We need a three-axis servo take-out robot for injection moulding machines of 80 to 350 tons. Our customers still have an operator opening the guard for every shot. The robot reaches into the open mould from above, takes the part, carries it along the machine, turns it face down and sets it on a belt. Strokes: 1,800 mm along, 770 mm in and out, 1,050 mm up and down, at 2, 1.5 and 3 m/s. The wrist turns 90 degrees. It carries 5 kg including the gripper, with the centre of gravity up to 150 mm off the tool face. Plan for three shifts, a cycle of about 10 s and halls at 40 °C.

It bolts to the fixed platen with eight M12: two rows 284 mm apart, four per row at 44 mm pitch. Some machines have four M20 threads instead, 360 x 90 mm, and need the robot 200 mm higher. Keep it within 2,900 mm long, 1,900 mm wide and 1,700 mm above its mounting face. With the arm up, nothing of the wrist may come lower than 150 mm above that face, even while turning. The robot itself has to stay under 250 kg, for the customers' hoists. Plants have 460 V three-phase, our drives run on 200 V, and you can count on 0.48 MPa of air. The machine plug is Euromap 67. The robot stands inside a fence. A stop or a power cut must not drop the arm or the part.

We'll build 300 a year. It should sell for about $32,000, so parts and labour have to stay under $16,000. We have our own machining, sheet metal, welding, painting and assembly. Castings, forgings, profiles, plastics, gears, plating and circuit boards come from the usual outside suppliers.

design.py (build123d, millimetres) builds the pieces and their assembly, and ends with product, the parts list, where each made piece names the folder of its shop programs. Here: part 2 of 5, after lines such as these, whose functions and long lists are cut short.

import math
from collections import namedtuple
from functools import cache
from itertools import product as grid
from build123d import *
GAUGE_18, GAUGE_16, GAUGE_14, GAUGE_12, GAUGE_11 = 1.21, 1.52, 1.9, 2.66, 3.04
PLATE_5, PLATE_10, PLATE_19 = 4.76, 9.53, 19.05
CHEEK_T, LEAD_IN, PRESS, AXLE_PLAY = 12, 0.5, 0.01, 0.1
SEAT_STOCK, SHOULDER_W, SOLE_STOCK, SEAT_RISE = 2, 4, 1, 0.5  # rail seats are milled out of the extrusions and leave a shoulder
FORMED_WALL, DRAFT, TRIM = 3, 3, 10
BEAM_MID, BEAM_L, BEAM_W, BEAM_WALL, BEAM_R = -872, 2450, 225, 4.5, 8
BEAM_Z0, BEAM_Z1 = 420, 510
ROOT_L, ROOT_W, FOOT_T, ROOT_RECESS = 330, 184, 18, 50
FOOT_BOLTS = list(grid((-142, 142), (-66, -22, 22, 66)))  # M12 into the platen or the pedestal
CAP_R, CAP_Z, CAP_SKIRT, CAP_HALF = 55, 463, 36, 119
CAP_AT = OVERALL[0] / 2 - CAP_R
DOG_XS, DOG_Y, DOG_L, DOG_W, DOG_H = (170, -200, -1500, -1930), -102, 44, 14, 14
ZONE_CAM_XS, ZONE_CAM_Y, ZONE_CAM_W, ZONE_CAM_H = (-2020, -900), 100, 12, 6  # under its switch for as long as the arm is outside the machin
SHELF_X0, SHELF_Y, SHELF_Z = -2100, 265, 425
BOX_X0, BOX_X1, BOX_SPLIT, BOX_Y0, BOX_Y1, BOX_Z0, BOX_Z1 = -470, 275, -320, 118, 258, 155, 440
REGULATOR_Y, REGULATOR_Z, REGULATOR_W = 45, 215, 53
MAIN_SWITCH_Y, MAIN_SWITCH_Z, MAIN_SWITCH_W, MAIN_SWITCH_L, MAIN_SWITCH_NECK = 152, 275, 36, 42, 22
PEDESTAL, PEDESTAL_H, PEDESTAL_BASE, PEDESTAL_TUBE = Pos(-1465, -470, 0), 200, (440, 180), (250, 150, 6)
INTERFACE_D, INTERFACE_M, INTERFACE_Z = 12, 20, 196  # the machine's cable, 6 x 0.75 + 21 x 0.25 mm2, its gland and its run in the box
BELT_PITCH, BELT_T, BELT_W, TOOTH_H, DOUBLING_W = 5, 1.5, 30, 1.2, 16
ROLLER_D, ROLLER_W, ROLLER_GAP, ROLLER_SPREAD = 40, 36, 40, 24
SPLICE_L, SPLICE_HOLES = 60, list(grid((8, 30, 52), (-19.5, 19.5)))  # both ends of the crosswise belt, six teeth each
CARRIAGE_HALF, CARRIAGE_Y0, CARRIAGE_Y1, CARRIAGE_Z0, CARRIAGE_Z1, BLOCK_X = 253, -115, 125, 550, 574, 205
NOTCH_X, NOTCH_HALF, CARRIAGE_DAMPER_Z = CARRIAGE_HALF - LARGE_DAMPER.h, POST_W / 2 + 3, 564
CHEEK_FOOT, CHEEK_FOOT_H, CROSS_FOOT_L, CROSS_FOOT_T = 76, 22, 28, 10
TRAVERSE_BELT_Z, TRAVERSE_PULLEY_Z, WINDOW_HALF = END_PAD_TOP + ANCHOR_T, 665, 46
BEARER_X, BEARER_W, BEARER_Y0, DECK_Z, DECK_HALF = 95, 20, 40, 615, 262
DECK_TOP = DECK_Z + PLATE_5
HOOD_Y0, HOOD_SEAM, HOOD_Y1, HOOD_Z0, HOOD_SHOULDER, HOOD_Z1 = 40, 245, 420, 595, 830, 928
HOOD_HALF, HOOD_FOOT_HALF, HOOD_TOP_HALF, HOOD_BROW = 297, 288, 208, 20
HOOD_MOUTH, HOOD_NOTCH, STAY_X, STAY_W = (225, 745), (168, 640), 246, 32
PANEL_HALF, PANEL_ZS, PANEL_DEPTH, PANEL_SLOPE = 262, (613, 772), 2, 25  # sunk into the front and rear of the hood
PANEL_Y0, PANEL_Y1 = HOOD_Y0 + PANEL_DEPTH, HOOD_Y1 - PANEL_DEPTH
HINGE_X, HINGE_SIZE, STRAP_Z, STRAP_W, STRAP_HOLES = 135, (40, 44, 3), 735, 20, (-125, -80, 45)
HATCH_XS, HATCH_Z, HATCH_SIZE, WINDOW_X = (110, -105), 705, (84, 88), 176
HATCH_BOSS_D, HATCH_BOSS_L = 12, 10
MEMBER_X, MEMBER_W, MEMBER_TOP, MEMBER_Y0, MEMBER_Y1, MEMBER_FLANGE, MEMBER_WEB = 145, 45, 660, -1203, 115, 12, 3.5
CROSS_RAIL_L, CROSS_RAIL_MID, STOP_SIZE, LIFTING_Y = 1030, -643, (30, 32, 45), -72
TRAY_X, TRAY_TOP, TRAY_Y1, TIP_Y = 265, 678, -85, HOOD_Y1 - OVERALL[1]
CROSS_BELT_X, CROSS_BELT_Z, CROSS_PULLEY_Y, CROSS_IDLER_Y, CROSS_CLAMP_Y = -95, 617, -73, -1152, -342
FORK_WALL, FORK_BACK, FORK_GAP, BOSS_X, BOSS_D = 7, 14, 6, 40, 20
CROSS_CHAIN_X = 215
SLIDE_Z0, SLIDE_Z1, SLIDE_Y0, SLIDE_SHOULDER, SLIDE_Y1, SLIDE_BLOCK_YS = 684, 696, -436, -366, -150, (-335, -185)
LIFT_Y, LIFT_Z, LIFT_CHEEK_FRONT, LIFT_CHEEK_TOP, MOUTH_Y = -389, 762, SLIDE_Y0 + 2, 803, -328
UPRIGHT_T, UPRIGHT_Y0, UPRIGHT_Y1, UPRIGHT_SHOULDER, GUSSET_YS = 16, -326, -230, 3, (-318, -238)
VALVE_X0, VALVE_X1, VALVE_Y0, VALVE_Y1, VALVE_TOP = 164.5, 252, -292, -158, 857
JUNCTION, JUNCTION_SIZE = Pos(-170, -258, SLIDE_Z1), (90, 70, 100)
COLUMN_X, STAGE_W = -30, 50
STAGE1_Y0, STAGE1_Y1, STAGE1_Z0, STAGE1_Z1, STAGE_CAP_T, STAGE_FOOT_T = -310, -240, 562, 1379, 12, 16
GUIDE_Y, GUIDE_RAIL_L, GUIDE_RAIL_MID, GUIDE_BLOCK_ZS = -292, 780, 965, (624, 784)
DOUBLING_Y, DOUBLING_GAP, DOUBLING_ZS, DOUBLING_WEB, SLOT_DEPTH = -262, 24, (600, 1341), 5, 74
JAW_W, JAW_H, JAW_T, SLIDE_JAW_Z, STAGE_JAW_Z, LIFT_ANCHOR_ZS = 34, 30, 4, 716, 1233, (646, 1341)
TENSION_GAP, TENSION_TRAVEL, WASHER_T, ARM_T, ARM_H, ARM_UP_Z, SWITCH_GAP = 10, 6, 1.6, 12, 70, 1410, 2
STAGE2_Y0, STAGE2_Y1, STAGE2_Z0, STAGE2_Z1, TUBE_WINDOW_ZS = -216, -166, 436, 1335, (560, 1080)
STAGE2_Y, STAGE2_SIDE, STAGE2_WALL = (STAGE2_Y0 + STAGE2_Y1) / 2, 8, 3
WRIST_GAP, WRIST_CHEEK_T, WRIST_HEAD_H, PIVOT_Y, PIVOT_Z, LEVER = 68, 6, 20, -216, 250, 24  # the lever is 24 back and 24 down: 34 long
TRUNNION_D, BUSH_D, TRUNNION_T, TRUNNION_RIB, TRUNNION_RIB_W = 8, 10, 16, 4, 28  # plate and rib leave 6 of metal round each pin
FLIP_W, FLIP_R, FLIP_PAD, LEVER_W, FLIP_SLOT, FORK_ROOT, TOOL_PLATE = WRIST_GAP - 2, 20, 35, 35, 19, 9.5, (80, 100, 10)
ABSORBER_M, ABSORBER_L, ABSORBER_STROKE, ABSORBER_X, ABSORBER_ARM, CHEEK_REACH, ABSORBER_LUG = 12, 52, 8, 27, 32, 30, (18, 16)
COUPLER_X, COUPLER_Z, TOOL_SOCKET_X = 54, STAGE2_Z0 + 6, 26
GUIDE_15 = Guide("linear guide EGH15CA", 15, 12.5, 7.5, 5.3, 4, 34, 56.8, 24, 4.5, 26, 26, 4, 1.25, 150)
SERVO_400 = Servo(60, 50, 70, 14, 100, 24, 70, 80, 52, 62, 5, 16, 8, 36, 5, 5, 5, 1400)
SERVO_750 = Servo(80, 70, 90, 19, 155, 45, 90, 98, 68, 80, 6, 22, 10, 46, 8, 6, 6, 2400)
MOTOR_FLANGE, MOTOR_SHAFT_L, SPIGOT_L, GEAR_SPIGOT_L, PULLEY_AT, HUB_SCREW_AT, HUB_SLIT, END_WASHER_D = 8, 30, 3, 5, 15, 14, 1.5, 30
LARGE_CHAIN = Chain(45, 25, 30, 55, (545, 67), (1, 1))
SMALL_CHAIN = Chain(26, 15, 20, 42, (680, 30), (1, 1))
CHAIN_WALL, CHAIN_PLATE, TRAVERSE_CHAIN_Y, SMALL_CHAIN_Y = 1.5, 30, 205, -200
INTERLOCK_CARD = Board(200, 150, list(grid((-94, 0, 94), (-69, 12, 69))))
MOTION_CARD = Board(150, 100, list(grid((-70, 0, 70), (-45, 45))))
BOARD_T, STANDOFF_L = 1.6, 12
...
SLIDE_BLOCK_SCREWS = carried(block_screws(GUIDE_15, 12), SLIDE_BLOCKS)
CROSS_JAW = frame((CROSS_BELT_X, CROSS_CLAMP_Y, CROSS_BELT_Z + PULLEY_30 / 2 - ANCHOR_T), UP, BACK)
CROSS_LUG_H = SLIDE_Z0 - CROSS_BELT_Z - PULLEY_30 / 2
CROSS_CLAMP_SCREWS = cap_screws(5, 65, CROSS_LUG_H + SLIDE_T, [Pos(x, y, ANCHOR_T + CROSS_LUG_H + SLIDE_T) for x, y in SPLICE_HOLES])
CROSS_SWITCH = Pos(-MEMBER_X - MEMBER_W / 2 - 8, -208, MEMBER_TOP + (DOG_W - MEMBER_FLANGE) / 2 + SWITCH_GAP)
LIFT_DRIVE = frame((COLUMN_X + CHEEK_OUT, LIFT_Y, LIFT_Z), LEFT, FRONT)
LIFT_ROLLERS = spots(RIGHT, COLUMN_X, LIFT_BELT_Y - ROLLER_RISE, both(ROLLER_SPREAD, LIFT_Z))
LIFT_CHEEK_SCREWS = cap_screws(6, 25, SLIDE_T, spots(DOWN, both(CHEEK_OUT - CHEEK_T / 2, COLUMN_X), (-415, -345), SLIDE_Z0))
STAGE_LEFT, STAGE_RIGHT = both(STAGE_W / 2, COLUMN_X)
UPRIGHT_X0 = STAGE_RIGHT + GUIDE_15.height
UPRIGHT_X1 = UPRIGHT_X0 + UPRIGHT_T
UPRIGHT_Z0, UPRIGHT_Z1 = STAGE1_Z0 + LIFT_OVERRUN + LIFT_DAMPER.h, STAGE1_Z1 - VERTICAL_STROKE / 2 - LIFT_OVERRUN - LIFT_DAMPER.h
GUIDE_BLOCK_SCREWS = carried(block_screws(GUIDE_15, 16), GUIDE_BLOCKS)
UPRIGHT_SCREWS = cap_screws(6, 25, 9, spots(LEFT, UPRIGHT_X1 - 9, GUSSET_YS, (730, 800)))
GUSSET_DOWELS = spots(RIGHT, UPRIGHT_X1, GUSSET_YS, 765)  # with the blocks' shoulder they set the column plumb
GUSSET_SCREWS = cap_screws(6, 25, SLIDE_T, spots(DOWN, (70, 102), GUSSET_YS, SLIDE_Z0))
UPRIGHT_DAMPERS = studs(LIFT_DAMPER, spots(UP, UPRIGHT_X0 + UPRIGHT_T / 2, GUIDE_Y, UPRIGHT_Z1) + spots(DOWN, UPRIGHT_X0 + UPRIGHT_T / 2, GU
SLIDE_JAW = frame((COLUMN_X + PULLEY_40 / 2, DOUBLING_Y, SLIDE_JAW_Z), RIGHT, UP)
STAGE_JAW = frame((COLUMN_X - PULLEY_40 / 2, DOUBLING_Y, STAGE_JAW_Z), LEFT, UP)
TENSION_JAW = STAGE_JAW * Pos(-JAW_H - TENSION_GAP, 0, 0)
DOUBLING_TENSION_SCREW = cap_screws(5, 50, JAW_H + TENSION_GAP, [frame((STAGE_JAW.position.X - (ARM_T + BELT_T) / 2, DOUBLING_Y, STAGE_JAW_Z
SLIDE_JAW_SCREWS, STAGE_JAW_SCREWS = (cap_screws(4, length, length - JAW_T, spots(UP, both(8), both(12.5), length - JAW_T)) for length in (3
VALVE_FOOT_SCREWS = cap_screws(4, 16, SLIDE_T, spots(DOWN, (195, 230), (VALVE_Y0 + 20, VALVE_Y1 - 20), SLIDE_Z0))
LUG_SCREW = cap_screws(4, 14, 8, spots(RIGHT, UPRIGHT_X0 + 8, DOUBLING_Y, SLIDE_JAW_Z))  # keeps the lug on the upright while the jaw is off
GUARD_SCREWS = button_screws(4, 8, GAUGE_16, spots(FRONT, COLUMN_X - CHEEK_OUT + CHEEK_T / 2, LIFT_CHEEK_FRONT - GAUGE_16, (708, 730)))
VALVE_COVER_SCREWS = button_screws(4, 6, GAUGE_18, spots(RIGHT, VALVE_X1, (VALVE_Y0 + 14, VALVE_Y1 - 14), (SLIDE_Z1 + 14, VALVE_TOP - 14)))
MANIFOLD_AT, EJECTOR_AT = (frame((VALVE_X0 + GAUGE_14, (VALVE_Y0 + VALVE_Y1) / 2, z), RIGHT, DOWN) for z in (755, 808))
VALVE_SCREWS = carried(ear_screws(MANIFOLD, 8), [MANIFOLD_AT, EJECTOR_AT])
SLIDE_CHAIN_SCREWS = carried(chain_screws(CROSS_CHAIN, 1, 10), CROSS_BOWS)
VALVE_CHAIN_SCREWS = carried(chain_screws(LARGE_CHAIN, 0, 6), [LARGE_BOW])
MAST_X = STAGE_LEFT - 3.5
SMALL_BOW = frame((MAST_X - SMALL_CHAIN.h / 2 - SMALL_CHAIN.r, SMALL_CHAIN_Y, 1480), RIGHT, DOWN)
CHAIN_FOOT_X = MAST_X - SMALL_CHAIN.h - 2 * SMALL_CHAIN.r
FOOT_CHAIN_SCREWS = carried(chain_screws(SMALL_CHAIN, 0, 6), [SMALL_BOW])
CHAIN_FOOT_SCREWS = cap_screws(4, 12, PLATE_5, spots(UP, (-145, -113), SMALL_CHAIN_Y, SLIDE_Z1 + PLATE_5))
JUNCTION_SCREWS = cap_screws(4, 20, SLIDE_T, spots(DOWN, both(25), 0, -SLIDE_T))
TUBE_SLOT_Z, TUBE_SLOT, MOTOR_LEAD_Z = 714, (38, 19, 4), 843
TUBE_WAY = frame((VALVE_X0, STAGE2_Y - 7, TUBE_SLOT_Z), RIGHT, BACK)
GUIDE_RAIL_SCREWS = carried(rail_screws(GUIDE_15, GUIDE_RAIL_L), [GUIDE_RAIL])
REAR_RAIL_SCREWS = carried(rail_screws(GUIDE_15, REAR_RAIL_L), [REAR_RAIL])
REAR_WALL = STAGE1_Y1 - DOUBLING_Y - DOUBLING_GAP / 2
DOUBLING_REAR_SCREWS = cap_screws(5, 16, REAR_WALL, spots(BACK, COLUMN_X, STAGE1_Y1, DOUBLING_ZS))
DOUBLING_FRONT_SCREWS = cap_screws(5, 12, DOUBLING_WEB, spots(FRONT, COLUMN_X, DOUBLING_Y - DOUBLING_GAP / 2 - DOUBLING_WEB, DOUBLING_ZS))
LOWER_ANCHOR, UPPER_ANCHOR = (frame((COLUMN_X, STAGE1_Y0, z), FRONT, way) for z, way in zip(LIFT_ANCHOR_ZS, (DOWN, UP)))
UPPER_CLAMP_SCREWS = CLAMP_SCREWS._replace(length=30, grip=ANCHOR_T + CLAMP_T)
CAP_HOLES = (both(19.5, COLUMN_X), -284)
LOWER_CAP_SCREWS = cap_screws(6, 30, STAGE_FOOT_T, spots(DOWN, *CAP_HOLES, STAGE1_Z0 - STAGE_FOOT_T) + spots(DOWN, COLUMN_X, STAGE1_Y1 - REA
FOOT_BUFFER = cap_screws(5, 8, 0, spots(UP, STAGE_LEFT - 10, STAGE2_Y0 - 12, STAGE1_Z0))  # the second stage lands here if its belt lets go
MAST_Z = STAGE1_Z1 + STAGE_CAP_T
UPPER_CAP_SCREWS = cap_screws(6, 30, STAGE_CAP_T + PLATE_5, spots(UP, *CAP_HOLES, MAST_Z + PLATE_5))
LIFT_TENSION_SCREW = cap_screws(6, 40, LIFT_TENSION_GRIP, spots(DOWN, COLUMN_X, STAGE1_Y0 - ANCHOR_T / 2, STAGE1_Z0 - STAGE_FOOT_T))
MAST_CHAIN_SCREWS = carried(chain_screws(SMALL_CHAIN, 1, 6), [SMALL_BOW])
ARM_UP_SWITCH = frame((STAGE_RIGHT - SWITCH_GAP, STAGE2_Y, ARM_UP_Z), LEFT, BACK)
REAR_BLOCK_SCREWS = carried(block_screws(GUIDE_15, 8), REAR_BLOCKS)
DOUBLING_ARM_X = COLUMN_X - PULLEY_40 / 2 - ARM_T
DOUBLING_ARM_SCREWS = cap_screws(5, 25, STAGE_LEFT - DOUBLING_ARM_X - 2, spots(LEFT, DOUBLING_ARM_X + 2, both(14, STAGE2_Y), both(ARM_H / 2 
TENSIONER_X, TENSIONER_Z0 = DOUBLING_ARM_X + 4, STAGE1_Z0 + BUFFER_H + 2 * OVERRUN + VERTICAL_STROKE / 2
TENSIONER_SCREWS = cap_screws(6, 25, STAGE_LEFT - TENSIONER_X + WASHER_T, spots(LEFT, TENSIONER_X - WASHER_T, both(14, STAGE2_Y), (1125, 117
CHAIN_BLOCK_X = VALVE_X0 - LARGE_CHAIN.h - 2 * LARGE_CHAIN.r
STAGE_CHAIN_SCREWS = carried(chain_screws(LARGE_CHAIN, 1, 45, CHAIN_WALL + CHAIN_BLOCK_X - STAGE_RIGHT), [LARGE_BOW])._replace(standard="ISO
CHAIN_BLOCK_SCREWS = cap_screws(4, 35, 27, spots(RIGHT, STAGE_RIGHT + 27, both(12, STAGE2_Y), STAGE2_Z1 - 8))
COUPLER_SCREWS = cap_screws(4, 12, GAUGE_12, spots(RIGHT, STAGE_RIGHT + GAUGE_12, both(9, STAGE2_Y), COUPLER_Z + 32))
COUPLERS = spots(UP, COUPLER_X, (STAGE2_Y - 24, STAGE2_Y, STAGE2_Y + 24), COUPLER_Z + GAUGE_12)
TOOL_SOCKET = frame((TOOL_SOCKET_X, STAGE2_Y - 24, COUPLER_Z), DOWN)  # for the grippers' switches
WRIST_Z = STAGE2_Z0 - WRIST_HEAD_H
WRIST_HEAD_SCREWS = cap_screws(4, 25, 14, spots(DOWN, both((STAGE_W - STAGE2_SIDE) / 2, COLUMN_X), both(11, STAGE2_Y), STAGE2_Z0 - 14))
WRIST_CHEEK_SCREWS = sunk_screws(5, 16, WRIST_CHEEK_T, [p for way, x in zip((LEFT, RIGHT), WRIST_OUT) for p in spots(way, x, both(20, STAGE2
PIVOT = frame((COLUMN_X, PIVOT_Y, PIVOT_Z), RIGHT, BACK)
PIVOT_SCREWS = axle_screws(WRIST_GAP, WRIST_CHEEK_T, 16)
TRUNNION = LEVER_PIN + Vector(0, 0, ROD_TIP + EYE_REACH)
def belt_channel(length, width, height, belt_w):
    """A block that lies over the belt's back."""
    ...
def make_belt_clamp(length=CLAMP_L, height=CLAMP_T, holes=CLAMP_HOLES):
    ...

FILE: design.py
def make_belt_lug():
    return make_belt_clamp(SPLICE_L, CROSS_LUG_H, SPLICE_HOLES)


def make_dog():
    with BuildPart() as dog:
        prism("y", [(-DOG_L / 2, 0), (DOG_L / 2, 0), (DOG_L / 2, 6), (DOG_L / 2 - 8, DOG_H), (8 - DOG_L / 2, DOG_H), (-DOG_L / 2, 6)], both(DOG_W / 2))
        clearance(DOG_SCREWS, DOG_H)
    return dog.part


def make_zone_cam():
    with BuildPart() as cam:
        block(ZONE_CAM_XS, both(ZONE_CAM_W / 2, ZONE_CAM_Y), (BEAM_Z1, BEAM_Z1 + ZONE_CAM_H))
        clearance(ZONE_CAM_SCREWS)
    return cam.part


@cache
def beam_cap_body(inset):
    """A barrel about y that runs out toward the beam with draft."""
    r, half, lean = CAP_R - inset, CAP_HALF - inset, math.tan(math.radians(DRAFT))
    tip, back = r / math.sin(math.radians(DRAFT)), -CAP_SKIRT - 5
    with BuildPart() as body:
        prism("y", [(back, -(tip - back) * lean), (r, -(tip - r) * lean, r), (r, (tip - r) * lean, r), (back, (tip - back) * lean)], both(half + 10))
        prism("z", [(back, back * lean - half), (CAP_R, CAP_R * lean - half), (CAP_R, half - CAP_R * lean), (back, half - back * lean)], both(2 * r), KEEP)
        fillet([e for e in body.edges() if abs(e.center().Y) > half - 10 and e.center().X > back + 1], 7 - inset)
    return body.part


CAP_TRIM = [(-CAP_SKIRT, -20), (-CAP_SKIRT + 30, -CAP_R - 5)]


def make_beam_cap():
    with BuildPart() as cap:
        add(beam_cap_body(0))
        add(beam_cap_body(FORMED_WALL), mode=CUT)
        prism("y", [(-CAP_SKIRT, 2 * CAP_R), *CAP_TRIM, (-2 * CAP_R, CAP_TRIM[1][1]), (-2 * CAP_R, 2 * CAP_R)], both(2 * CAP_HALF), CUT)
    return cap.part


def make_cap_block():
    """Glued into the cap; it lies on the tube's floor."""
    z = BEAM_Z0 + BEAM_WALL - CAP_Z
    with BuildPart() as lug:
        block((BEAM_L / 2 - CAP_AT - 36, CAP_R), both(12), (z, z + CAP_BLOCK_H))
        r = CAP_R - FORMED_WALL
        prism("y", [(-2 * r, -r), (r, -r, r), (r, 0), (-2 * r, 0)], both(12), KEEP)
        drill(3.3, CAP_BLOCK_H, spots(DOWN, CAP_SCREWS.places[0].position.X - CAP_AT, 0, z))
    return lug.part


def make_shelf():
    with BuildPart() as shelf:
        y, z = BEAM_W / 2, SHELF_Z - GAUGE_14
        prism("x", folded([(y, z + 55), (y, z), (SHELF_Y, z)], GAUGE_14), (SHELF_X0, BOX_X0 - 1))
        block((SHELF_X0 - 10, BEAM_MID - CAP_AT + CAP_SKIRT + 4), (0, CAP_HALF + 10), (z, BEAM_Z1), 4, CUT)
        clearance(SHELF_SCREWS)
        clinch_holes(SHELF_CHAIN_SCREWS, GAUGE_14)
    return shelf.part


def make_box_chassis():
    t, top, rear = GAUGE_14, BOX_Z1 - GAUGE_18, BOX_Y1 - GAUGE_18
    with BuildPart() as chassis:
        prism("x", folded([(BOX_Y0 + 25, top), (BOX_Y0, top), (BOX_Y0, BOX_Z0), (rear, BOX_Z0), (rear, BOX_Z0 + 25)], t), (BOX_X0 + 2 * t + 1, BOX_X1 - 2 * t - 1))
        prism("z", folded([(BOX_X0, rear - 0.5), (BOX_X0, BOX_Y0), (BOX_X1, BOX_Y0), (BOX_X1, rear - 0.5)], t), (BOX_Z0 + 2 * t + 1, top - 2 * t - 1))
        prism("x", rectangle(both(32, LOOM_Y), (LOOM_NOTCH.position.Z, BOX_Z1 + 9), 3), (BOX_X0, BOX_X0 + t), CUT)
        drill(GROMMET_HOLE, t, GROMMET)
        drill(16.2, t, GLANDS)
        drill(INTERFACE_M + 0.2, t, [INTERFACE_GLAND])
        drill(SOCKET_HOLE, t, [FENCE_SOCKET])
        rod(MAIN_SWITCH_NECK + 0.5, (0, t), [MAIN_SWITCH], CUT)
        rod(4.2, (0, t), standoffs(INTERLOCK_CARD, INTERLOCK_BOARD), CUT)
        clearance(BOX_SCREWS)
        for screws in (COVER_SCREWS, SWITCHGEAR_SCREWS, REGULATOR_PLATE_SCREWS):
            clinch_holes(screws, t)
        rod(4, (0, t), CHASSIS_STUDS, CUT)
    return chassis.part


def box_cover(xs):
    with BuildPart() as cover:
        skin = [(BOX_Y1, BOX_Z0), (BOX_Y1, BOX_Z1, 6), (BOX_Y0, BOX_Z1)]
        prism("x", skin + shifted(skin, GAUGE_18, closed=False)[::-1], xs)
        clearance(COVER_SCREWS)
        rod(4, (0, GAUGE_18), COVER_STUDS, CUT)
    return cover.part


def make_box_cover():
    return box_cover((BOX_SPLIT + 0.5, BOX_X1))


def make_interlock_cover():
    return box_cover((BOX_X0, BOX_SPLIT - 0.5))


def make_box_spacer():
    with BuildPart() as spacer:
        length, c = BOX_Y0 - ROOT_W / 2, LEAD_IN
        lathe([(CLEAR[5] / 2, 0), (8 - c, 0), (8, c), (8, length - c), (8 - c, length), (CLEAR[5] / 2, length)])
    return spacer.part


def make_regulator_plate():
    with BuildPart() as plate:
        prism("x", rectangle((REGULATOR_Y - 28, 185), both(22, REGULATOR_Z), 5), (BOX_X1, BOX_X1 + PLATE_5))
        clearance(REGULATOR_SCREWS)
        clearance(REGULATOR_PLATE_SCREWS)
    return plate.part


def make_pedestal_base():
    with BuildPart() as base:
        block(both(PEDESTAL_BASE[0] / 2), both(PEDESTAL_BASE[1] / 2), (0, FOOT_T), 8)
        drill(22, FOOT_T, spots(UP, both(180), both(45), FOOT_T))  # M20 into the platen
    return base.part


def make_pedestal_tube():
    with BuildPart() as tube:
        length, width, wall = PEDESTAL_TUBE
        section = rectangle(both(length / 2), both(width / 2), 2 * wall)
        prism("z", section, (FOOT_T, PEDESTAL_H - FOOT_T))
        prism("z", shifted(section, wall), (FOOT_T, PEDESTAL_H - FOOT_T), CUT)
        drill(5.5, wall, spots(BACK, 0, width / 2, PEDESTAL_H - 50))  # vent
    return tube.part


def make_pedestal_top():
    with BuildPart() as top:
        block(both(ROOT_L / 2), both(ROOT_W / 2), (PEDESTAL_H - FOOT_T, PEDESTAL_H), 8)
        drill(12, FOOT_T, [Pos(x, y, PEDESTAL_H) for x, y in FOOT_BOLTS])
    return top.part


def make_board(card):
    with BuildPart() as board:
        block(both(card.l / 2), both(card.w / 2), (0, BOARD_T))
        drill(3.2, BOARD_T, board_screws(card).places)
    return board.part


def make_interlock_board():
    return make_board(INTERLOCK_CARD)


def make_motion_board():
    return make_board(MOTION_CARD)


# ---------------------------------------------------------------- made pieces: drives
def reducer_seat(servo, place):
    seat(servo.gear_spigot + 0.02, GEAR_SPIGOT_L + 0.5, place * Rot(180, 0, 0))
    rod(servo.out + 16, (0, CHEEK_T), [place], CUT)
    clearance(carried(reducer_screws(servo), [place]), CHEEK_T)


def make_roller():
    with BuildPart() as roller:
        r, half, bore, c = ROLLER_D / 2, ROLLER_W / 2, 13 - PRESS / 2, LEAD_IN
        end = [(11, half - 8), (bore, half - 8), (bore, half - c), (bore + c, half), (r - c, half), (r, half - c)]
        lathe([(u, -v) for u, v in end] + end[::-1])
    return roller.part


def axle(length, between, collar, depth):
    """Two bearing seats either side of a collar, tapped M5 at both ends."""
    r, c = 5 + PRESS / 2, LEAD_IN
    end = [(0, length / 2), (r - c, length / 2), (r, length / 2 - c), (r, between / 2), (collar / 2, between / 2)]
    lathe([(u, -v) for u, v in end] + end[::-1])
    tapped(axle_screws(length, 0, depth), 0 if length > 2 * depth + 12 else length)


def make_roller_axle():
    with BuildPart() as pin:
        axle(ROLLER_GAP - AXLE_PLAY, ROLLER_W - 16, 13, 13)
    return pin.part


def make_doubling_axle():
    with BuildPart() as pin:
        axle(DOUBLING_GAP - AXLE_PLAY, DOUBLING_GAP - 18, 13, 8)
    return pin.part


def make_pivot_axle():
    with BuildPart() as pin:
        axle(WRIST_GAP, FLIP_W - 16, 13, 10)
    return pin.part


def make_end_washer(servo=SERVO_750):
    with BuildPart() as washer:
        rod(END_WASHER_D, (0, GAUGE_11))
        rod(CLEAR[servo.end_m], (0, GAUGE_11), mode=CUT)
    return washer.part


def make_cross_washer():
    return make_end_washer(SERVO_400)


# ---------------------------------------------------------------- made pieces: carriage
def make_carriage_plate():
    """Each end has a notch for its damper, which the end post enters in an overrun."""
    with BuildPart() as plate:
        zs = (CARRIAGE_Z0, CARRIAGE_Z1)
        end = [(CARRIAGE_HALF, CARRIAGE_Y0, 8), (CARRIAGE_HALF, -NOTCH_HALF, 3), (NOTCH_X, -NOTCH_HALF, 10), (NOTCH_X, NOTCH_HALF, 10), (CARRIAGE_HALF, NOTCH_HALF, 3), (CARRIAGE_HALF, CARRIAGE_Y1, 8)]
        prism("z", end + [(-x, y, r) for x, y, r in end[::-1]], zs)
        block(both(WINDOW_HALF + 5), both(CHEEK_OUT + 3), zs, 7, CUT)
        block(both(70), (55, 105), zs, 10, CUT)
        clearance(CARRIAGE_BLOCK_SCREWS, 10)
        clearance(MEMBER_SCREWS, 10)
        rod(6, (-12, 12), MEMBER_DOWELS, CUT)
        for screws in (TRAVERSE_CHEEK_SCREWS, CROSS_BRACKET_SCREWS, BEARER_SCREWS):
            tapped(screws, CARRIAGE_Z1 - CARRIAGE_Z0)
        tapped(CARRIAGE_DAMPERS)
        rod(8, (0, 60), TRAVERSE_SWITCHES, CUT)
    return plate.part


def traverse_cheek(ys, crown):
    tongue, low = WINDOW_HALF - 8, TRAVERSE_BELT_Z + 6
    half = [(tongue, low, 6), (tongue, CARRIAGE_Z1, 5), (CHEEK_FOOT, CARRIAGE_Z1), (CHEEK_FOOT, CARRIAGE_Z1 + CHEEK_FOOT_H, 4), *crown]
    prism("y", half + [(-c[0], *c[1:]) for c in half[::-1]], ys)
    clearance(carried(ROLLER_SCREWS, TRAVERSE_ROLLERS))
    clearance(TRAVERSE_CHEEK_SCREWS)


def make_traverse_bracket():
    with BuildPart() as cheek:
        traverse_cheek((ROLLER_GAP / 2, CHEEK_OUT), [(52, CARRIAGE_Z1 + CHEEK_FOOT_H, 7), (45, TRAVERSE_PULLEY_Z + 45, 24)])
        reducer_seat(SERVO_750, TRAVERSE_DRIVE)
    return cheek.part


def make_traverse_cheek():
    with BuildPart() as cheek:
        traverse_cheek((-CHEEK_OUT, -ROLLER_GAP / 2), [])
    return cheek.part


def make_cross_bracket():
    with BuildPart() as bracket:
        x, (y0, y1), top = CROSS_BELT_X + CHEEK_OUT, both(39, CROSS_PULLEY_Y), CROSS_BELT_Z + 36
        prism("x", [(y0, CARRIAGE_Z1), (y1, CARRIAGE_Z1), (y1, top, 14), (y0, top, 14)], (x - CHEEK_T, x))
        block((x - CHEEK_T - CROSS_FOOT_L, x), (y0, y1), (CARRIAGE_Z1, CARRIAGE_Z1 + CROSS_FOOT_T))
        reducer_seat(SERVO_400, CROSS_DRIVE)
        clearance(CROSS_BRACKET_SCREWS)
    return bracket.part


def make_bearer():
    """Carries the deck behind the beam."""
    with BuildPart() as bearer:
        end = HOOD_Y1 - 10
        prism("x", [(BEARER_Y0, CARRIAGE_Z1), (CARRIAGE_Y1 + 20, CARRIAGE_Z1), (end, DECK_Z - 22), (end, DECK_Z), (BEARER_Y0, DECK_Z)], both(BEARER_W / 2, BEARER_X))
        clearance(BEARER_SCREWS, 12)
        tapped(DECK_SCREWS)
    return bearer.part


def make_deck():
    """The hood's floor, which carries and cools the amplifiers."""
    with BuildPart() as deck:
        y0, y1, ear, mouth = HOOD_Y0 + 8, HOOD_Y1 - 8, MEMBER_X + MEMBER_W / 2 + 40, MEMBER_Y1 + 5
        half = [(ear, mouth, 6), (ear, y0, 4), (DECK_HALF, y0, 4), (DECK_HALF, y1, 4)]
        prism("z", half + [(-x, y, r) for x, y, r in half[::-1]], (DECK_Z, DECK_TOP))
        block(both(DECK_HOLE[0] / 2, DECK_HOLE_X), both(DECK_HOLE[1] / 2, LOOM_Y), (DECK_Z, DECK_TOP), DECK_HOLE[2], CUT)
        clearance(DECK_SCREWS)
        rod(4.2, (0, PLATE_5), standoffs(MOTION_CARD, MOTION_BOARD), CUT)
        for screws in (DECK_CHAIN_SCREWS, AMPLIFIER_SCREWS, DECK_EARTH, carried(STAY_SCREWS, HOOD_STAYS)):
            tapped(screws, PLATE_5)
    return deck.part


def make_hood_stay():
    with BuildPart() as stay:
        prism("x", folded([(0, 145), (0, 0), (62, 0)], PLATE_5), both(STAY_W / 2))
        clearance(STAY_SCREWS)
        tapped(HOOD_SCREWS, PLATE_5)
    return stay.part


HOOD_SCOOP = [(HOOD_HALF, HOOD_SHOULDER), (246, HOOD_SHOULDER + 32), (HOOD_TOP_HALF, HOOD_Z1)]
HOOD_OPENING = rectangle(both(HOOD_MOUTH[0]), (HOOD_LOW, HOOD_MOUTH[1]), 12)
HOOD_NOTCHES = [rectangle(both(25, x), (HOOD_LOW, HOOD_NOTCH[1]), 10) for x in both(HOOD_FOOT_HALF)]
HOOD_PORTS = [rectangle(both(HATCH_SIZE[0] / 2 - 6, x), both(HATCH_SIZE[1] / 2 - 13, HATCH_Z), 6) for x in HATCH_XS] + [rectangle(both(14, WINDOW_X), both(40, HATCH_Z), 6)]


@cache
def hood_body(end, inset):
    """One half of the hood, from the seam to that end, with draft; it runs on below the lower edge and past the seam for trimming."""
    way, low = math.copysign(1, end - HOOD_SEAM), HOOD_LOW
    half = [(HOOD_FOOT_HALF, low), (*HOOD_SCOOP[0], 22), (*HOOD_SCOOP[1], 70), (*HOOD_SCOOP[2], 22)]
    section = shifted(half + [(-c[0], *c[1:]) for c in half[::-1]], inset - TRIM * math.tan(math.radians(DRAFT)))
    side = [(HOOD_SEAM - way * 50, low - 50), (end, low - 50), (end, HOOD_SHOULDER - 24, 60), (end - way * HOOD_BROW, HOOD_Z1 + 10), (HOOD_SEAM - way * 50, HOOD_Z1 + 10)]
    with BuildPart() as body:
        extrude(Pos(0, HOOD_SEAM - way * TRIM, 0) * Plane.XZ.location * outline(section), abs(end - HOOD_SEAM) + 2 * TRIM, dir=(0, way, 0), taper=DRAFT)
        prism("x", shifted(side, way * inset), both(HOOD_HALF + 10), KEEP)
        front = [f for f in body.faces() if f.normal_at().Y * way > 0.9]
        rim = [e for f in front for e in f.edges() if sum(e in other.edges() for other in front) == 1 and e.center().Z > low + 25]
        fillet(rim, 9 - inset)
        panel = shifted(rectangle(both(PANEL_HALF), PANEL_ZS, 8), -inset * math.tan(math.radians(PANEL_SLOPE / 2)))
        extrude(Pos(0, end - way * (PANEL_DEPTH + inset), 0) * Plane.XZ.location * outline(panel), PANEL_DEPTH + 1, dir=(0, way, 0), taper=PANEL_SLOPE - 90, mode=CUT)
    return body.part


def hood_shell(end):
    add(hood_body(end, 0))
    add(hood_body(end, FORMED_WALL), mode=CUT)
    block(both(2 * HOOD_HALF), (0, 2 * HOOD_Y1), (HOOD_Z0 - 100, HOOD_Z0), mode=CUT)
    block(both(2 * HOOD_HALF), both(TRIM, HOOD_SEAM + math.copysign(TRIM - 0.5, HOOD_SEAM - end)), (HOOD_Z0, HOOD_Z1 + 10), mode=CUT)
    for screws, places in ((HOOD_SCREWS, HOOD_STAYS), (HINGE_SCREWS, HINGES), (STRAP_SCREWS, STRAPS)):
        clearance(carried(screws, places))


def make_hood_front():
    with BuildPart() as hood:
        hood_shell(HOOD_Y0)
        prism("y", HOOD_OPENING, (HOOD_Y0 - 1, PANEL_Y0 + 8), CUT)
        for notch in HOOD_NOTCHES:
            prism("y", notch, (HOOD_NOTCH[0], HOOD_SEAM), CUT)
        with Locations(FAN * Pos(0, 0, -1)):
            with HexLocations(6, 7, 7) as comb:
                vents = [p for p in comb.locations if (p.position - FAN.position).length < 40]
        rod(9.5, (0, FORMED_WALL + 2), vents, CUT)
        clearance(carried(FAN_SCREWS, [FAN]))
        knee, crest = Vector(HOOD_SCOOP[1][0], 0, HOOD_SCOOP[1][1]), Vector(HOOD_SCOOP[2][0], 0, HOOD_SCOOP[2][1])
        rise = (crest - knee).normalized()
        louvres = [frame(knee + rise * s + Vector(0, y, 0), (rise.Z, 0, -rise.X)) for s, y in grid(range(18, 60, 12), range(95, 200, 14))]
        rod(6.5, (-14, 2), louvres + [frame((-p.position.X, p.position.Y, p.position.Z), (-rise.Z, 0, -rise.X)) for p in louvres], CUT)
    return hood.part


def make_hood_rear():
    with BuildPart() as hood:
        hood_shell(HOOD_Y1)
        for opening in HOOD_PORTS:
            prism("y", opening, (PANEL_Y1 - FORMED_WALL - 1, HOOD_Y1), CUT)
        clearance(carried(HATCH_SCREWS, HATCHES))
    return hood.part


def make_hatch():
    with BuildPart() as hatch:
        block(both(HATCH_SIZE[0] / 2), both(HATCH_SIZE[1] / 2), (0, GAUGE_18), 6)
        clearance(HATCH_SCREWS)
    return hatch.part


def make_hatch_boss():
    """Glued inside the hood, so that a hatch or a hinge comes off from outside."""
    with BuildPart() as boss:
        rod(HATCH_BOSS_D, (0, HATCH_BOSS_L))
        rod(2.3, (0, HATCH_BOSS_L), mode=CUT)
    return boss.part


def make_seam_strap():
    """Inside each end of the hood, it holds the halves flush; its long leg lies on the front half."""
    short, long = STRAP_HOLES[-1] + 12, STRAP_HOLES[0] - 12
    with BuildPart() as strap:
        prism("x", folded([(short, -FORMED_WALL - short * math.tan(math.radians(2 * DRAFT))), (0, -FORMED_WALL), (long, -FORMED_WALL)], GAUGE_11), both(STRAP_W / 2))
        drill(STRAP_SCREWS.m, STRAP_SCREWS.length, on([Rot(-DRAFT, 0, 0)], STRAP_SCREWS.places))
    return strap.part


def make_window():
    with BuildPart() as pane:
        prism("y", rectangle(both(22, WINDOW_X), both(48, HATCH_Z), 4), (PANEL_Y1 - FORMED_WALL - 2, PANEL_Y1 - FORMED_WALL))
    return pane.part


# ---------------------------------------------------------------- made pieces: crosswise frame
def member_section(x):
    """As extruded, with stock on top and sole."""
    outer = rectangle(both(MEMBER_W / 2, x), (CARRIAGE_Z1 - SOLE_STOCK, MEMBER_TOP + SEAT_STOCK), 0.8)
    return outer, rectangle(both(MEMBER_W / 2 - MEMBER_WEB, x), (CARRIAGE_Z1 + MEMBER_FLANGE, MEMBER_TOP - MEMBER_FLANGE), 3)

def side_member(x):
    block(both(MEMBER_W / 2, x), (MEMBER_Y0, MEMBER_Y1), (CARRIAGE_Z1, MEMBER_TOP))
    prism("y", member_section(x)[1], (MEMBER_Y0, MEMBER_Y1), CUT)
    drill(12, MEMBER_FLANGE, LIFTING_THREADS)
    for screws in (CROSS_RAIL_SCREWS, MEMBER_SCREWS, carried(STOP_SCREWS, STOPS), TRAY_SCREWS):
        tapped(screws, MEMBER_FLANGE)
    tapped(TIP_SCREWS)
    rod(6, (12, 12 + MEMBER_FLANGE), MEMBER_DOWELS, CUT)


def make_right_member():
    """The master rail lies against its shoulder; the left rail is set parallel by the slide."""
    with BuildPart() as member:
        side_member(MEMBER_X)
        edge = MEMBER_X + GUIDE_15.rail_w / 2
        block((edge, edge + SHOULDER_W), both(CROSS_RAIL_L / 2, CROSS_RAIL_MID), (MEMBER_TOP, MEMBER_TOP + SEAT_STOCK), 1)
    return member.part


def make_left_member():
    with BuildPart() as member:
        side_member(-MEMBER_X)
        tapped(carried(DOG_SCREWS, CROSS_DOGS))
    return member.part


def make_stop_post():
    with BuildPart() as post:
        block(both(STOP_SIZE[0] / 2), both(STOP_SIZE[1] / 2), (0, STOP_SIZE[2]), 3)
        clearance(STOP_SCREWS)
        tapped(STOP_DAMPER)
    return post.part


def make_tip_plate():
    with BuildPart() as plate:
        prism("y", rectangle(both(MEMBER_X + MEMBER_W / 2), (CARRIAGE_Z1 + 1.5, MEMBER_TOP), 3), (TIP_FACE, MEMBER_Y0))
        clearance(TIP_SCREWS)
        clearance(FORK_SCREWS)
        drill(CLEAR[4], CHEEK_T, BOSS_SCREWS.places)
    return plate.part


def make_idler_fork():
    """Two screws draw it toward the tip plate and tension the belt."""
    with BuildPart() as fork:
        back, nose = MEMBER_Y0 + FORK_GAP, CROSS_IDLER_Y + 12
        zs = both(13, CROSS_BELT_Z)
        block(both(ROLLER_GAP / 2 + FORK_WALL, CROSS_BELT_X), (back, nose), zs, 2)
        block(both(ROLLER_GAP / 2, CROSS_BELT_X), (back + FORK_BACK, nose + 10), zs, 5, CUT)
        prism("z", [(CROSS_BELT_X + side * (ROLLER_GAP / 2 + out), nose + out - 1) for side, out in ((1, 0), (1, 2), (-1, 2), (-1, 0))], zs, CUT)
        clearance(carried(IDLER_SCREWS, [CROSS_IDLER]))
        tapped(FORK_SCREWS, FORK_BACK)
    return fork.part


TIP_RIM = MEMBER_Y0 - 1


@cache
def tip_cap_body(inset):
    back, lean = TIP_RIM + 5, math.tan(math.radians(DRAFT))
    half = [(170, TIP_Y, 60), (TRAY_X - 2, TIP_RIM - 26, 24), (TRAY_X + 1, back)]
    low, high, fall = CARRIAGE_Z1 - 3, TRAY_TOP, (back - TIP_Y + 10) * lean
    with BuildPart() as body:
        prism("z", shifted(half + [(-c[0], *c[1:]) for c in half[::-1]], inset)[:2] + [(half[2][0] - inset, back), (inset - half[2][0], back)] + shifted(half + [(-c[0], *c[1:]) for c in half[::-1]], inset)[4:], (low - 10, high + 10))
        prism("x", [(TIP_Y - 10, low + fall + inset), (back, low + inset), (back, high - inset), (TIP_Y - 10, high - fall - inset)], both(TRAY_X + 10), KEEP)
        fillet([e for e in body.edges() if e.bounding_box().size.Z < 20 and e.center().Y < back - 1], 14 - inset)
    return body.part


def make_tip_cap():
    with BuildPart() as cap:
        add(tip_cap_body(0))
        add(tip_cap_body(FORMED_WALL), mode=CUT)
        block(both(2 * TRAY_X), (TIP_RIM, TIP_RIM + 20), (CARRIAGE_Z0, 2 * TRAY_TOP), mode=CUT)
    return cap.part


def make_cap_boss():
    """Glued into the tip cap."""
    with BuildPart() as boss:
        rod(BOSS_D, (0, TIP_FACE - TIP_Y - FORMED_WALL))
        rod(3.3, (0, 18), mode=CUT)
    return boss.part


def tray(side):
    floor = CARRIAGE_Z1 - GAUGE_16
    section = folded([(MEMBER_X - 5, floor), (TRAY_X, floor), (TRAY_X, TRAY_TOP)], GAUGE_16)
    prism("y", [(side * c[0], *c[1:]) for c in section], (MEMBER_Y0, TRAY_Y1))
    block(both(2 * TRAY_X), (CARRIAGE_Y0 - 2, TRAY_Y1), (floor, floor + 10), mode=CUT)
    clearance(TRAY_SCREWS)
    clearance(TRAY_CHAIN_SCREWS)


def make_left_tray():
    with BuildPart() as sheet:
        tray(-1)
    return sheet.part


def make_right_tray():
    with BuildPart() as sheet:
        tray(1)
        prism("x", rectangle(both(70, LINE_FILTER.position.Y), (CARRIAGE_Z1 + 22, CARRIAGE_Z1 + 58), 8), both(5, TRAY_X), CUT)
        clearance(carried(LINE_FILTER_SCREWS, [LINE_FILTER]))
    return sheet.part


# ---------------------------------------------------------------- made pieces: slide
def make_slide_plate():
    """Open to the rear, so that the telescope and the large chain pass through it."""
    with BuildPart() as plate:
        nose, wide, narrow, splice = 124, STAGE_LEFT - 25, STAGE_LEFT - 11, CROSS_CLAMP_Y + SPLICE_L - 1
        prism("z", [(-nose, SLIDE_Y0, 10), (nose - 20, SLIDE_Y0, 10), (nose, SLIDE_SHOULDER, 7), (VALVE_X1, SLIDE_SHOULDER, 8), (VALVE_X1, SLIDE_Y1, 5), (68, SLIDE_Y1, 5),
                    (68, UPRIGHT_Y1 + 3, 7), (UPRIGHT_X1 + 1, UPRIGHT_Y1 + 3, 3), (UPRIGHT_X1 + 1, MOUTH_Y - 1, 5), (narrow, MOUTH_Y - 1, 5), (narrow, splice, 5), (wide, splice, 7),
                    (wide, SLIDE_Y1, 5), (-240, SLIDE_Y1, 5), (-240, SLIDE_SHOULDER, 8), (-nose, SLIDE_SHOULDER, 5)], (SLIDE_Z0, SLIDE_Z1))
        clearance(SLIDE_BLOCK_SCREWS, 6)
        for screws in (carried(CROSS_CLAMP_SCREWS, [CROSS_JAW]), LIFT_CHEEK_SCREWS, GUSSET_SCREWS, VALVE_FOOT_SCREWS, carried(JUNCTION_SCREWS, [JUNCTION])):
            clearance(screws)
        tapped(SLIDE_CHAIN_SCREWS, SLIDE_T)
        tapped(CHAIN_FOOT_SCREWS, SLIDE_T)
        rod(8, (0, 60), [CROSS_SWITCH], CUT)
    return plate.part


def lift_cheek(xs, front):
    prism("x", [(LIFT_CHEEK_FRONT, SLIDE_Z1), (MOUTH_Y - 3, SLIDE_Z1), (MOUTH_Y - 3, LIFT_CHEEK_TOP, 4), *front], xs)
    clearance(carried(ROLLER_SCREWS, LIFT_ROLLERS))
    tapped(LIFT_CHEEK_SCREWS)


def make_lift_bracket():
    with BuildPart() as cheek:
        lift_cheek((COLUMN_X + ROLLER_GAP / 2, COLUMN_X + CHEEK_OUT), [(LIFT_CHEEK_FRONT, LIFT_CHEEK_TOP, 24)])
        reducer_seat(SERVO_750, LIFT_DRIVE)
    return cheek.part


def make_lift_cheek():
    with BuildPart() as cheek:
        lift_cheek((COLUMN_X - CHEEK_OUT, COLUMN_X - ROLLER_GAP / 2), [(LIFT_Y, LIFT_CHEEK_TOP, 20), (LIFT_CHEEK_FRONT, SLIDE_Z1 + 50, 20)])
        rod(END_WASHER_D + 2, (0, 2 * CHEEK_OUT), [LIFT_DRIVE], CUT)
        tapped(GUARD_SCREWS)
    return cheek.part


def make_lift_guard():
    """The slanted cover over the lift's pulley."""
    with BuildPart() as guard:
        path = [(LIFT_CHEEK_FRONT, SLIDE_Z1 + 2), (LIFT_CHEEK_FRONT, LIFT_Z - 8), (LIFT_Y - 9, LIFT_CHEEK_TOP), (LIFT_Y + 30, LIFT_CHEEK_TOP)]
        prism("x", folded(path, GAUGE_16), (COLUMN_X - CHEEK_OUT, COLUMN_X + ROLLER_GAP / 2 - 1))
        clearance(GUARD_SCREWS)
    return guard.part


def make_upright():
    with BuildPart() as upright:
        prism("x", rectangle((UPRIGHT_Y0, UPRIGHT_Y1), (UPRIGHT_Z0, UPRIGHT_Z1), 6), (UPRIGHT_X0, UPRIGHT_X1))
        edge = GUIDE_Y - GUIDE_15.block_w / 2
        prism("x", rectangle((edge - UPRIGHT_SHOULDER, edge), (UPRIGHT_Z0 + 6, UPRIGHT_Z1 - 25), 1), (UPRIGHT_X0 - UPRIGHT_SHOULDER, UPRIGHT_X0))
        drill(6, UPRIGHT_T, GUSSET_DOWELS)
        clearance(GUIDE_BLOCK_SCREWS, 8)
        clearance(carried(SLIDE_JAW_SCREWS, [SLIDE_JAW]), 10)
        clearance(UPRIGHT_SCREWS, 8)
        clearance(LUG_SCREW, 8)
        tapped(UPRIGHT_DAMPERS)
    return upright.part


def make_gusset():
    with BuildPart() as gusset:
        toe, top = UPRIGHT_X1 + 80, UPRIGHT_Z1 - 7
        prism("y", [(UPRIGHT_X1, SLIDE_Z1), (toe, SLIDE_Z1), (toe, SLIDE_Z1 + 26, 8), (UPRIGHT_X1 + 24, top, 8), (UPRIGHT_X1, top)], both(CHEEK_T / 2, GUSSET_YS[0]))
        rod(6, (0, 13), GUSSET_DOWELS, CUT)
        tapped(UPRIGHT_SCREWS)
        tapped(GUSSET_SCREWS)
    return gusset.part


def make_doubling_lug():
    with BuildPart() as lug:
        belt_channel(both(JAW_H / 2), JAW_W, UPRIGHT_X0 - SLIDE_JAW.position.X, DOUBLING_W)
        clearance(SLIDE_JAW_SCREWS)
        tapped(carried(LUG_SCREW, [SLIDE_JAW.inverse()]))
    return lug.part


def make_doubling_jaw():
    with BuildPart() as jaw:
        block(both(JAW_H / 2), both(JAW_W / 2), (-JAW_T, 0))
        for k in range(JAW_H // BELT_PITCH):
            block(both(1.75, (k + 0.5) * BELT_PITCH - JAW_H / 2), both(DOUBLING_W / 2 + 1), (-TOOTH_H - 0.1, 0), 1.7, CUT)
        tapped(STAGE_JAW_SCREWS, JAW_T)
    return jaw.part


def make_valve_frame():
    with BuildPart() as sheet:
        x, lip = VALVE_X1 - GAUGE_18, 22
        path = [(x, VALVE_TOP - lip), (x, VALVE_TOP), (VALVE_X0, VALVE_TOP), (VALVE_X0, SLIDE_Z1), (x, SLIDE_Z1), (x, SLIDE_Z1 + lip)]
        prism("y", folded(path, GAUGE_14), (VALVE_Y0 + 3, VALVE_Y1 - 3))
        prism("x", rectangle(both(TUBE_SLOT[0] / 2, TUBE_WAY.position.Y), both(TUBE_SLOT[1] / 2, TUBE_SLOT_Z), TUBE_SLOT[2]), (VALVE_X0, VALVE_X0 + GAUGE_14), CUT)
        for screws in (VALVE_FOOT_SCREWS, VALVE_COVER_SCREWS, VALVE_SCREWS, VALVE_CHAIN_SCREWS):
            clinch_holes(screws, GAUGE_14)
    return sheet.part


def make_valve_cover():
    """It lifts off the cables and slides away; none has to be unplugged."""
    with BuildPart() as cover:
        x = VALVE_X0 - 30
        prism("z", folded([(x, VALVE_Y0), (VALVE_X1, VALVE_Y0), (VALVE_X1, VALVE_Y1), (x, VALVE_Y1)], GAUGE_18), (SLIDE_Z1 + 1, VALVE_TOP))
        prism("y", rectangle(both(22, CROSS_CHAIN_X), (SLIDE_Z1 - 10, SLIDE_Z1 + 26), 5), both(5, VALVE_Y0), CUT)
        prism("x", rectangle(both(28, EJECTOR_AT.position.Y), both(15, EJECTOR_AT.position.Z), 4), both(5, VALVE_X1), CUT)
        prism("x", rectangle(both(10, VALVE_Y1 - 35), both(26, MANIFOLD_AT.position.Z), 4), both(5, VALVE_X1), CUT)
        clearance(VALVE_COVER_SCREWS)
    return cover.part


def make_chain_foot():
    with BuildPart() as foot:
        top = SMALL_BOW.position.Z - SMALL_CHAIN.runs[0]
        prism("y", folded([(CHAIN_FOOT_X - PLATE_5, top), (CHAIN_FOOT_X - PLATE_5, SLIDE_Z1), (CHAIN_FOOT_X + 55, SLIDE_Z1)], PLATE_5), both(19, SMALL_CHAIN_Y))
        clearance(CHAIN_FOOT_SCREWS)
        tapped(FOOT_CHAIN_SCREWS, PLATE_5)
    return foot.part


# ---------------------------------------------------------------- made pieces: telescope
def first_stage_section():
    """As extruded: two cells, thick walls where rails and anchors are screwed on, a raised pad for each rail, and three shallow flutes."""
    web, back = both(DOUBLING_GAP / 2, DOUBLING_Y)
    half = [(STAGE_W / 2 - 4, web, 2), (STAGE_W / 2 - 4, STAGE1_Y1 - 5, 2), (9, STAGE1_Y1 - 5, 2), (9, back, 2)]
    rear = [(COLUMN_X + u, v, r) for u, v, r in half] + [(COLUMN_X - u, v, r) for u, v, r in half[::-1]]
    x, y, near, far = STAGE_RIGHT - SEAT_RISE, STAGE1_Y1 - SEAT_RISE, -GUIDE_15.rail_w / 2 - SHOULDER_W, GUIDE_15.rail_w / 2 + 0.5
    side_pad = [(x, GUIDE_Y + near), (STAGE_RIGHT + SEAT_STOCK, GUIDE_Y + near), (STAGE_RIGHT + SEAT_STOCK, GUIDE_Y + far), (x, GUIDE_Y + far)]
    rear_pad = [(COLUMN_X + far, y), (COLUMN_X + far, STAGE1_Y1 + SEAT_STOCK), (COLUMN_X + near, STAGE1_Y1 + SEAT_STOCK), (COLUMN_X + near, y)]
    right, *left = ([(face, at - 2 * way), (face - way, at - way), (face - way, at + way), (face, at + 2 * way)] for face, way, at in ((x, 1, DOUBLING_Y), (STAGE_LEFT, -1, DOUBLING_Y), (STAGE_LEFT, -1, GUIDE_Y - 4)))
    outer = [(STAGE_LEFT, STAGE1_Y0, 2), (x, STAGE1_Y0, 2), *side_pad, *right, (x, y, 2), *rear_pad, (STAGE_LEFT, y, 2), *left[0], *left[1]]
    return outer, rectangle(both(14, COLUMN_X), (STAGE1_Y0 + 4, web - DOUBLING_WEB), 2), rear


def doubling_slot(end):
    return rectangle(both(DOUBLING_GAP / 2, DOUBLING_Y), both(SLOT_DEPTH, end), 7)


def make_first_stage():
    with BuildPart() as stage:
        outer, *cells = first_stage_section()
        prism("z", outer, (STAGE1_Z0, STAGE1_Z1))
        for cell in cells:
            prism("z", cell, (STAGE1_Z0, STAGE1_Z1), CUT)
        half = GUIDE_15.rail_w / 2
        block((STAGE_RIGHT, STAGE_RIGHT + SEAT_STOCK), (GUIDE_Y - half, GUIDE_Y + 2 * half), (STAGE1_Z0, STAGE1_Z1), mode=CUT)
        block((COLUMN_X - half, COLUMN_X + 2 * half), (STAGE1_Y1, STAGE1_Y1 + SEAT_STOCK), (STAGE1_Z0, STAGE1_Z1), mode=CUT)
        for end in (STAGE1_Z0, STAGE1_Z1):
            prism("x", doubling_slot(end), (STAGE_LEFT, STAGE_RIGHT), CUT)
        tapped(GUIDE_RAIL_SCREWS, STAGE_W / 2 - 14)
        tapped(REAR_RAIL_SCREWS, REAR_WALL)
        clearance(DOUBLING_REAR_SCREWS)
        clearance(DOUBLING_FRONT_SCREWS)
        drill(11, 4, spots(FRONT, COLUMN_X, STAGE1_Y0, DOUBLING_ZS))
        for screws in (carried(ANCHOR_SCREWS, [LOWER_ANCHOR]), carried(UPPER_CLAMP_SCREWS, [UPPER_ANCHOR]), LOWER_CAP_SCREWS, UPPER_CAP_SCREWS):
            tapped(screws)
    return stage.part


DAMPER_LUG = [(UPRIGHT_X1 + 4, GUIDE_Y - 15, 8), (UPRIGHT_X1 + 4, GUIDE_Y + 14, 8), (STAGE_RIGHT, GUIDE_Y + 32, 7)]


def make_stage_cap():
    """With a lug that lands on the upright's upper damper."""
    with BuildPart() as cap:
        prism("z", [(STAGE_LEFT, STAGE1_Y1, 2), (STAGE_LEFT, STAGE1_Y0, 2), *DAMPER_LUG, (STAGE_RIGHT, STAGE1_Y1, 2)], (STAGE1_Z1, MAST_Z))
        clearance(UPPER_CAP_SCREWS)
    return cap.part


def make_stage_foot():
    """With lugs for the upright's lower damper, the lift belt's tension screw and the second stage's buffer."""
    with BuildPart() as foot:
        ear, back = STAGE_LEFT - 20, STAGE2_Y0 - 2
        prism("z", [(ear, back, 6), (ear, STAGE1_Y1, 6), (STAGE_LEFT - 2, GUIDE_Y + 15, 7), (STAGE_LEFT - 2, STAGE1_Y0, 2), (COLUMN_X - 10, STAGE1_Y0 - 15, 6), (COLUMN_X + 10, STAGE1_Y0 - 15, 6),
                    *DAMPER_LUG, (STAGE_RIGHT, back, 6)], (STAGE1_Z0 - STAGE_FOOT_T, STAGE1_Z0))
        clearance(LOWER_CAP_SCREWS)
        clearance(LIFT_TENSION_SCREW)
        tapped(FOOT_BUFFER, STAGE_FOOT_T)
    return foot.part


def make_chain_mast():
    with BuildPart() as mast:
        (y0, y1), zs, edge = both(22, SMALL_CHAIN_Y), (MAST_Z, MAST_Z + PLATE_5), STAGE_RIGHT - 4
        prism("y", folded([(MAST_X, SMALL_BOW.position.Z + 20), (MAST_X, MAST_Z), (edge, MAST_Z)], PLATE_5), (y0, y1))
        block((MAST_X + 2 * PLATE_5 + 0.01, edge), (CAP_HOLES[1] - 10, y0), zs)
        block((STAGE_LEFT - 3, STAGE_RIGHT + 3), (CAP_HOLES[1] - 10, y0 - 8), zs)
        clearance(UPPER_CAP_SCREWS)
        tapped(MAST_CHAIN_SCREWS, PLATE_5)
        rod(8.4, (0, 70), [ARM_UP_SWITCH], CUT)
    return mast.part


def second_stage_section():
    """Thick side walls take the wrist's and the brackets' screws; the tubes run down the hollow."""
    hollow = rectangle((STAGE_LEFT + STAGE2_SIDE, STAGE_RIGHT - STAGE2_SIDE), (STAGE2_Y0 + STAGE2_WALL, STAGE2_Y1 - STAGE2_WALL), 1)
    return rectangle((STAGE_LEFT, STAGE_RIGHT), (STAGE2_Y0, STAGE2_Y1), 2), hollow


def tube_window(z):
    return rectangle(both(13, STAGE2_Y), both(45, z), 10)


def make_second_stage():
    with BuildPart() as stage:
        outer, hollow = second_stage_section()
        prism("z", outer, (STAGE2_Z0, STAGE2_Z1))
        prism("z", hollow, (STAGE2_Z0, STAGE2_Z1), CUT)
        for z in TUBE_WINDOW_ZS:
            prism("x", tube_window(z), (COLUMN_X, STAGE_RIGHT), CUT)
        clearance(REAR_BLOCK_SCREWS)
        rod(7.5, (STAGE_W - 2 * STAGE2_WALL, STAGE_W), REAR_BLOCK_SCREWS.places, CUT)
        for screws in (DOUBLING_ARM_SCREWS, TENSIONER_SCREWS, CHAIN_BLOCK_SCREWS, STAGE_CHAIN_SCREWS, COUPLER_SCREWS):
            tapped(screws, STAGE2_SIDE)
        tapped(WRIST_HEAD_SCREWS)
    return stage.part


def make_doubling_arm():
    """Holds the upper end of the doubling belt, and the screw that draws the tensioner up."""
    with BuildPart() as arm:
        zs, pad, face, tip = both(JAW_H / 2, STAGE_JAW_Z), both(ARM_H / 2, STAGE_JAW_Z), STAGE_JAW.position.X, DOUBLING_Y - JAW_W / 2
        prism("x", [(tip, zs[0]), (STAGE2_Y0, zs[0], 8), (STAGE2_Y0, pad[0]), (STAGE2_Y1, pad[0]), (STAGE2_Y1, pad[1]), (STAGE2_Y0, pad[1]), (STAGE2_Y0, zs[1], 8), (tip, zs[1])], (DOUBLING_ARM_X, face))
        block((face, STAGE_LEFT), (STAGE2_Y0, STAGE2_Y1), pad)
        block((face - BELT_T, face), both(DOUBLING_W / 2 + 0.25, DOUBLING_Y), zs, mode=CUT)
        clearance(carried(STAGE_JAW_SCREWS, [STAGE_JAW]))
        clearance(DOUBLING_ARM_SCREWS, 3)
        clearance(DOUBLING_TENSION_SCREW)
    return arm.part


def make_belt_tensioner():
    """Holds the belt's lower end, and is clamped to the stage through four slots; its sole is the stage's lower stop."""
    with BuildPart() as clamp:
        (z0, z1), face, tip, front = both(JAW_H / 2, TENSION_JAW.position.Z), STAGE_JAW.position.X, DOUBLING_Y - JAW_W / 2, STAGE1_Y1 + 2
        top = STAGE_JAW_Z - ARM_H / 2 - TENSION_GAP
        pad = [(front, TENSIONER_Z0), (STAGE2_Y1, TENSIONER_Z0), (STAGE2_Y1, top)]
        prism("x", [(tip, z0), (front, z0, 7), *pad, (front, top, 7), (front, z1), (tip, z1)], (DOUBLING_ARM_X, face))
        block((face, STAGE_LEFT), (front, STAGE2_Y1), (TENSIONER_Z0, top))
        block((DOUBLING_ARM_X, TENSIONER_X), (STAGE2_Y0, STAGE2_Y1), (TENSIONER_Z0, top), mode=CUT)
        block((face - BELT_T, face), both(DOUBLING_W / 2 + 0.25, DOUBLING_Y), (z0, z1), mode=CUT)
        for y, z in ((p.position.Y, p.position.Z) for p in TENSIONER_SCREWS.places):
            prism("x", rectangle(both(3.5, y), (z - TENSION_TRAVEL - 3.5, z + 3.5), 3.4), (DOUBLING_ARM_X, STAGE_LEFT), CUT)
        clearance(carried(STAGE_JAW_SCREWS, [TENSION_JAW]))
        tapped(DOUBLING_TENSION_SCREW._replace(length=DOUBLING_TENSION_SCREW.length + TENSION_TRAVEL))
    return clamp.part


def make_arm_flag():
    """Steel for the arm-up switch; it passes the switch's face and cannot run into it."""
    with BuildPart() as flag:
        prism("x", rectangle(both(LARGE_CHAIN.w / 2, STAGE2_Y), (STAGE2_Z1 - CHAIN_PLATE - 4, ARM_UP_Z + 12), 3), (STAGE_RIGHT, STAGE_RIGHT + GAUGE_11))
        clearance(CHAIN_BLOCK_SCREWS)
        clearance(STAGE_CHAIN_SCREWS)
    return flag.part


def make_chain_block():
    with BuildPart() as spacer:
        prism("x", rectangle(both(LARGE_CHAIN.w / 2, STAGE2_Y), (STAGE2_Z1 - CHAIN_PLATE - 4, STAGE2_Z1), 3), (STAGE_RIGHT + GAUGE_11, CHAIN_BLOCK_X))
        clearance(CHAIN_BLOCK_SCREWS, 10)
        clearance(STAGE_CHAIN_SCREWS)
    return spacer.part


def make_coupler_bracket():
    with BuildPart() as bracket:
        prism("y", folded([(STAGE_RIGHT, COUPLER_Z + 44), (STAGE_RIGHT, COUPLER_Z), (COUPLER_X + 15, COUPLER_Z)], GAUGE_12), both(37, STAGE2_Y))
        clearance(COUPLER_SCREWS)
        drill(10.4, GAUGE_12, COUPLERS)
        drill(SOCKET_HOLE, GAUGE_12, [TOOL_SOCKET])
    return bracket.part


# ---------------------------------------------------------------- made pieces: wrist
def make_wrist_head():
    with BuildPart() as head:
        block(both(WRIST_GAP / 2, COLUMN_X), both(28, STAGE2_Y), (WRIST_Z, STAGE2_Z0), 2)
        clearance(WRIST_HEAD_SCREWS, 8)
        tapped(WRIST_CHEEK_SCREWS)
    return head.part


def wrist_cheek(xs, lug, absorber):
    """lug: the y and z of the boss that holds its shock absorber."""
    front, back, low = PIVOT_Y - CHEEK_REACH, STAGE2_Y + 28, PIVOT_Z - CHEEK_REACH
    prism("x", [(back, STAGE2_Z0, 3), (STAGE2_Y - 28, STAGE2_Z0, 3), (front, TRUNNION.Z + 32, 20), (front, low, 26), (back, low, 8)], xs)
    side = math.copysign(1, xs[0] - COLUMN_X)
    block(sorted((COLUMN_X + side * (LEVER_W / 2 + 1), COLUMN_X + side * WRIST_GAP / 2)), *lug)
    drill(ABSORBER_M, FLIP_PAD - CHEEK_REACH + ABSORBER_LUG[1], [absorber])
    clearance(WRIST_CHEEK_SCREWS)
    clearance(carried(PIVOT_SCREWS, [PIVOT]))
    seat(BUSH_D, WRIST_CHEEK_T, frame(TRUNNION, (side, 0, 0)) * Pos(0, 0, WRIST_GAP / 2 + WRIST_CHEEK_T))
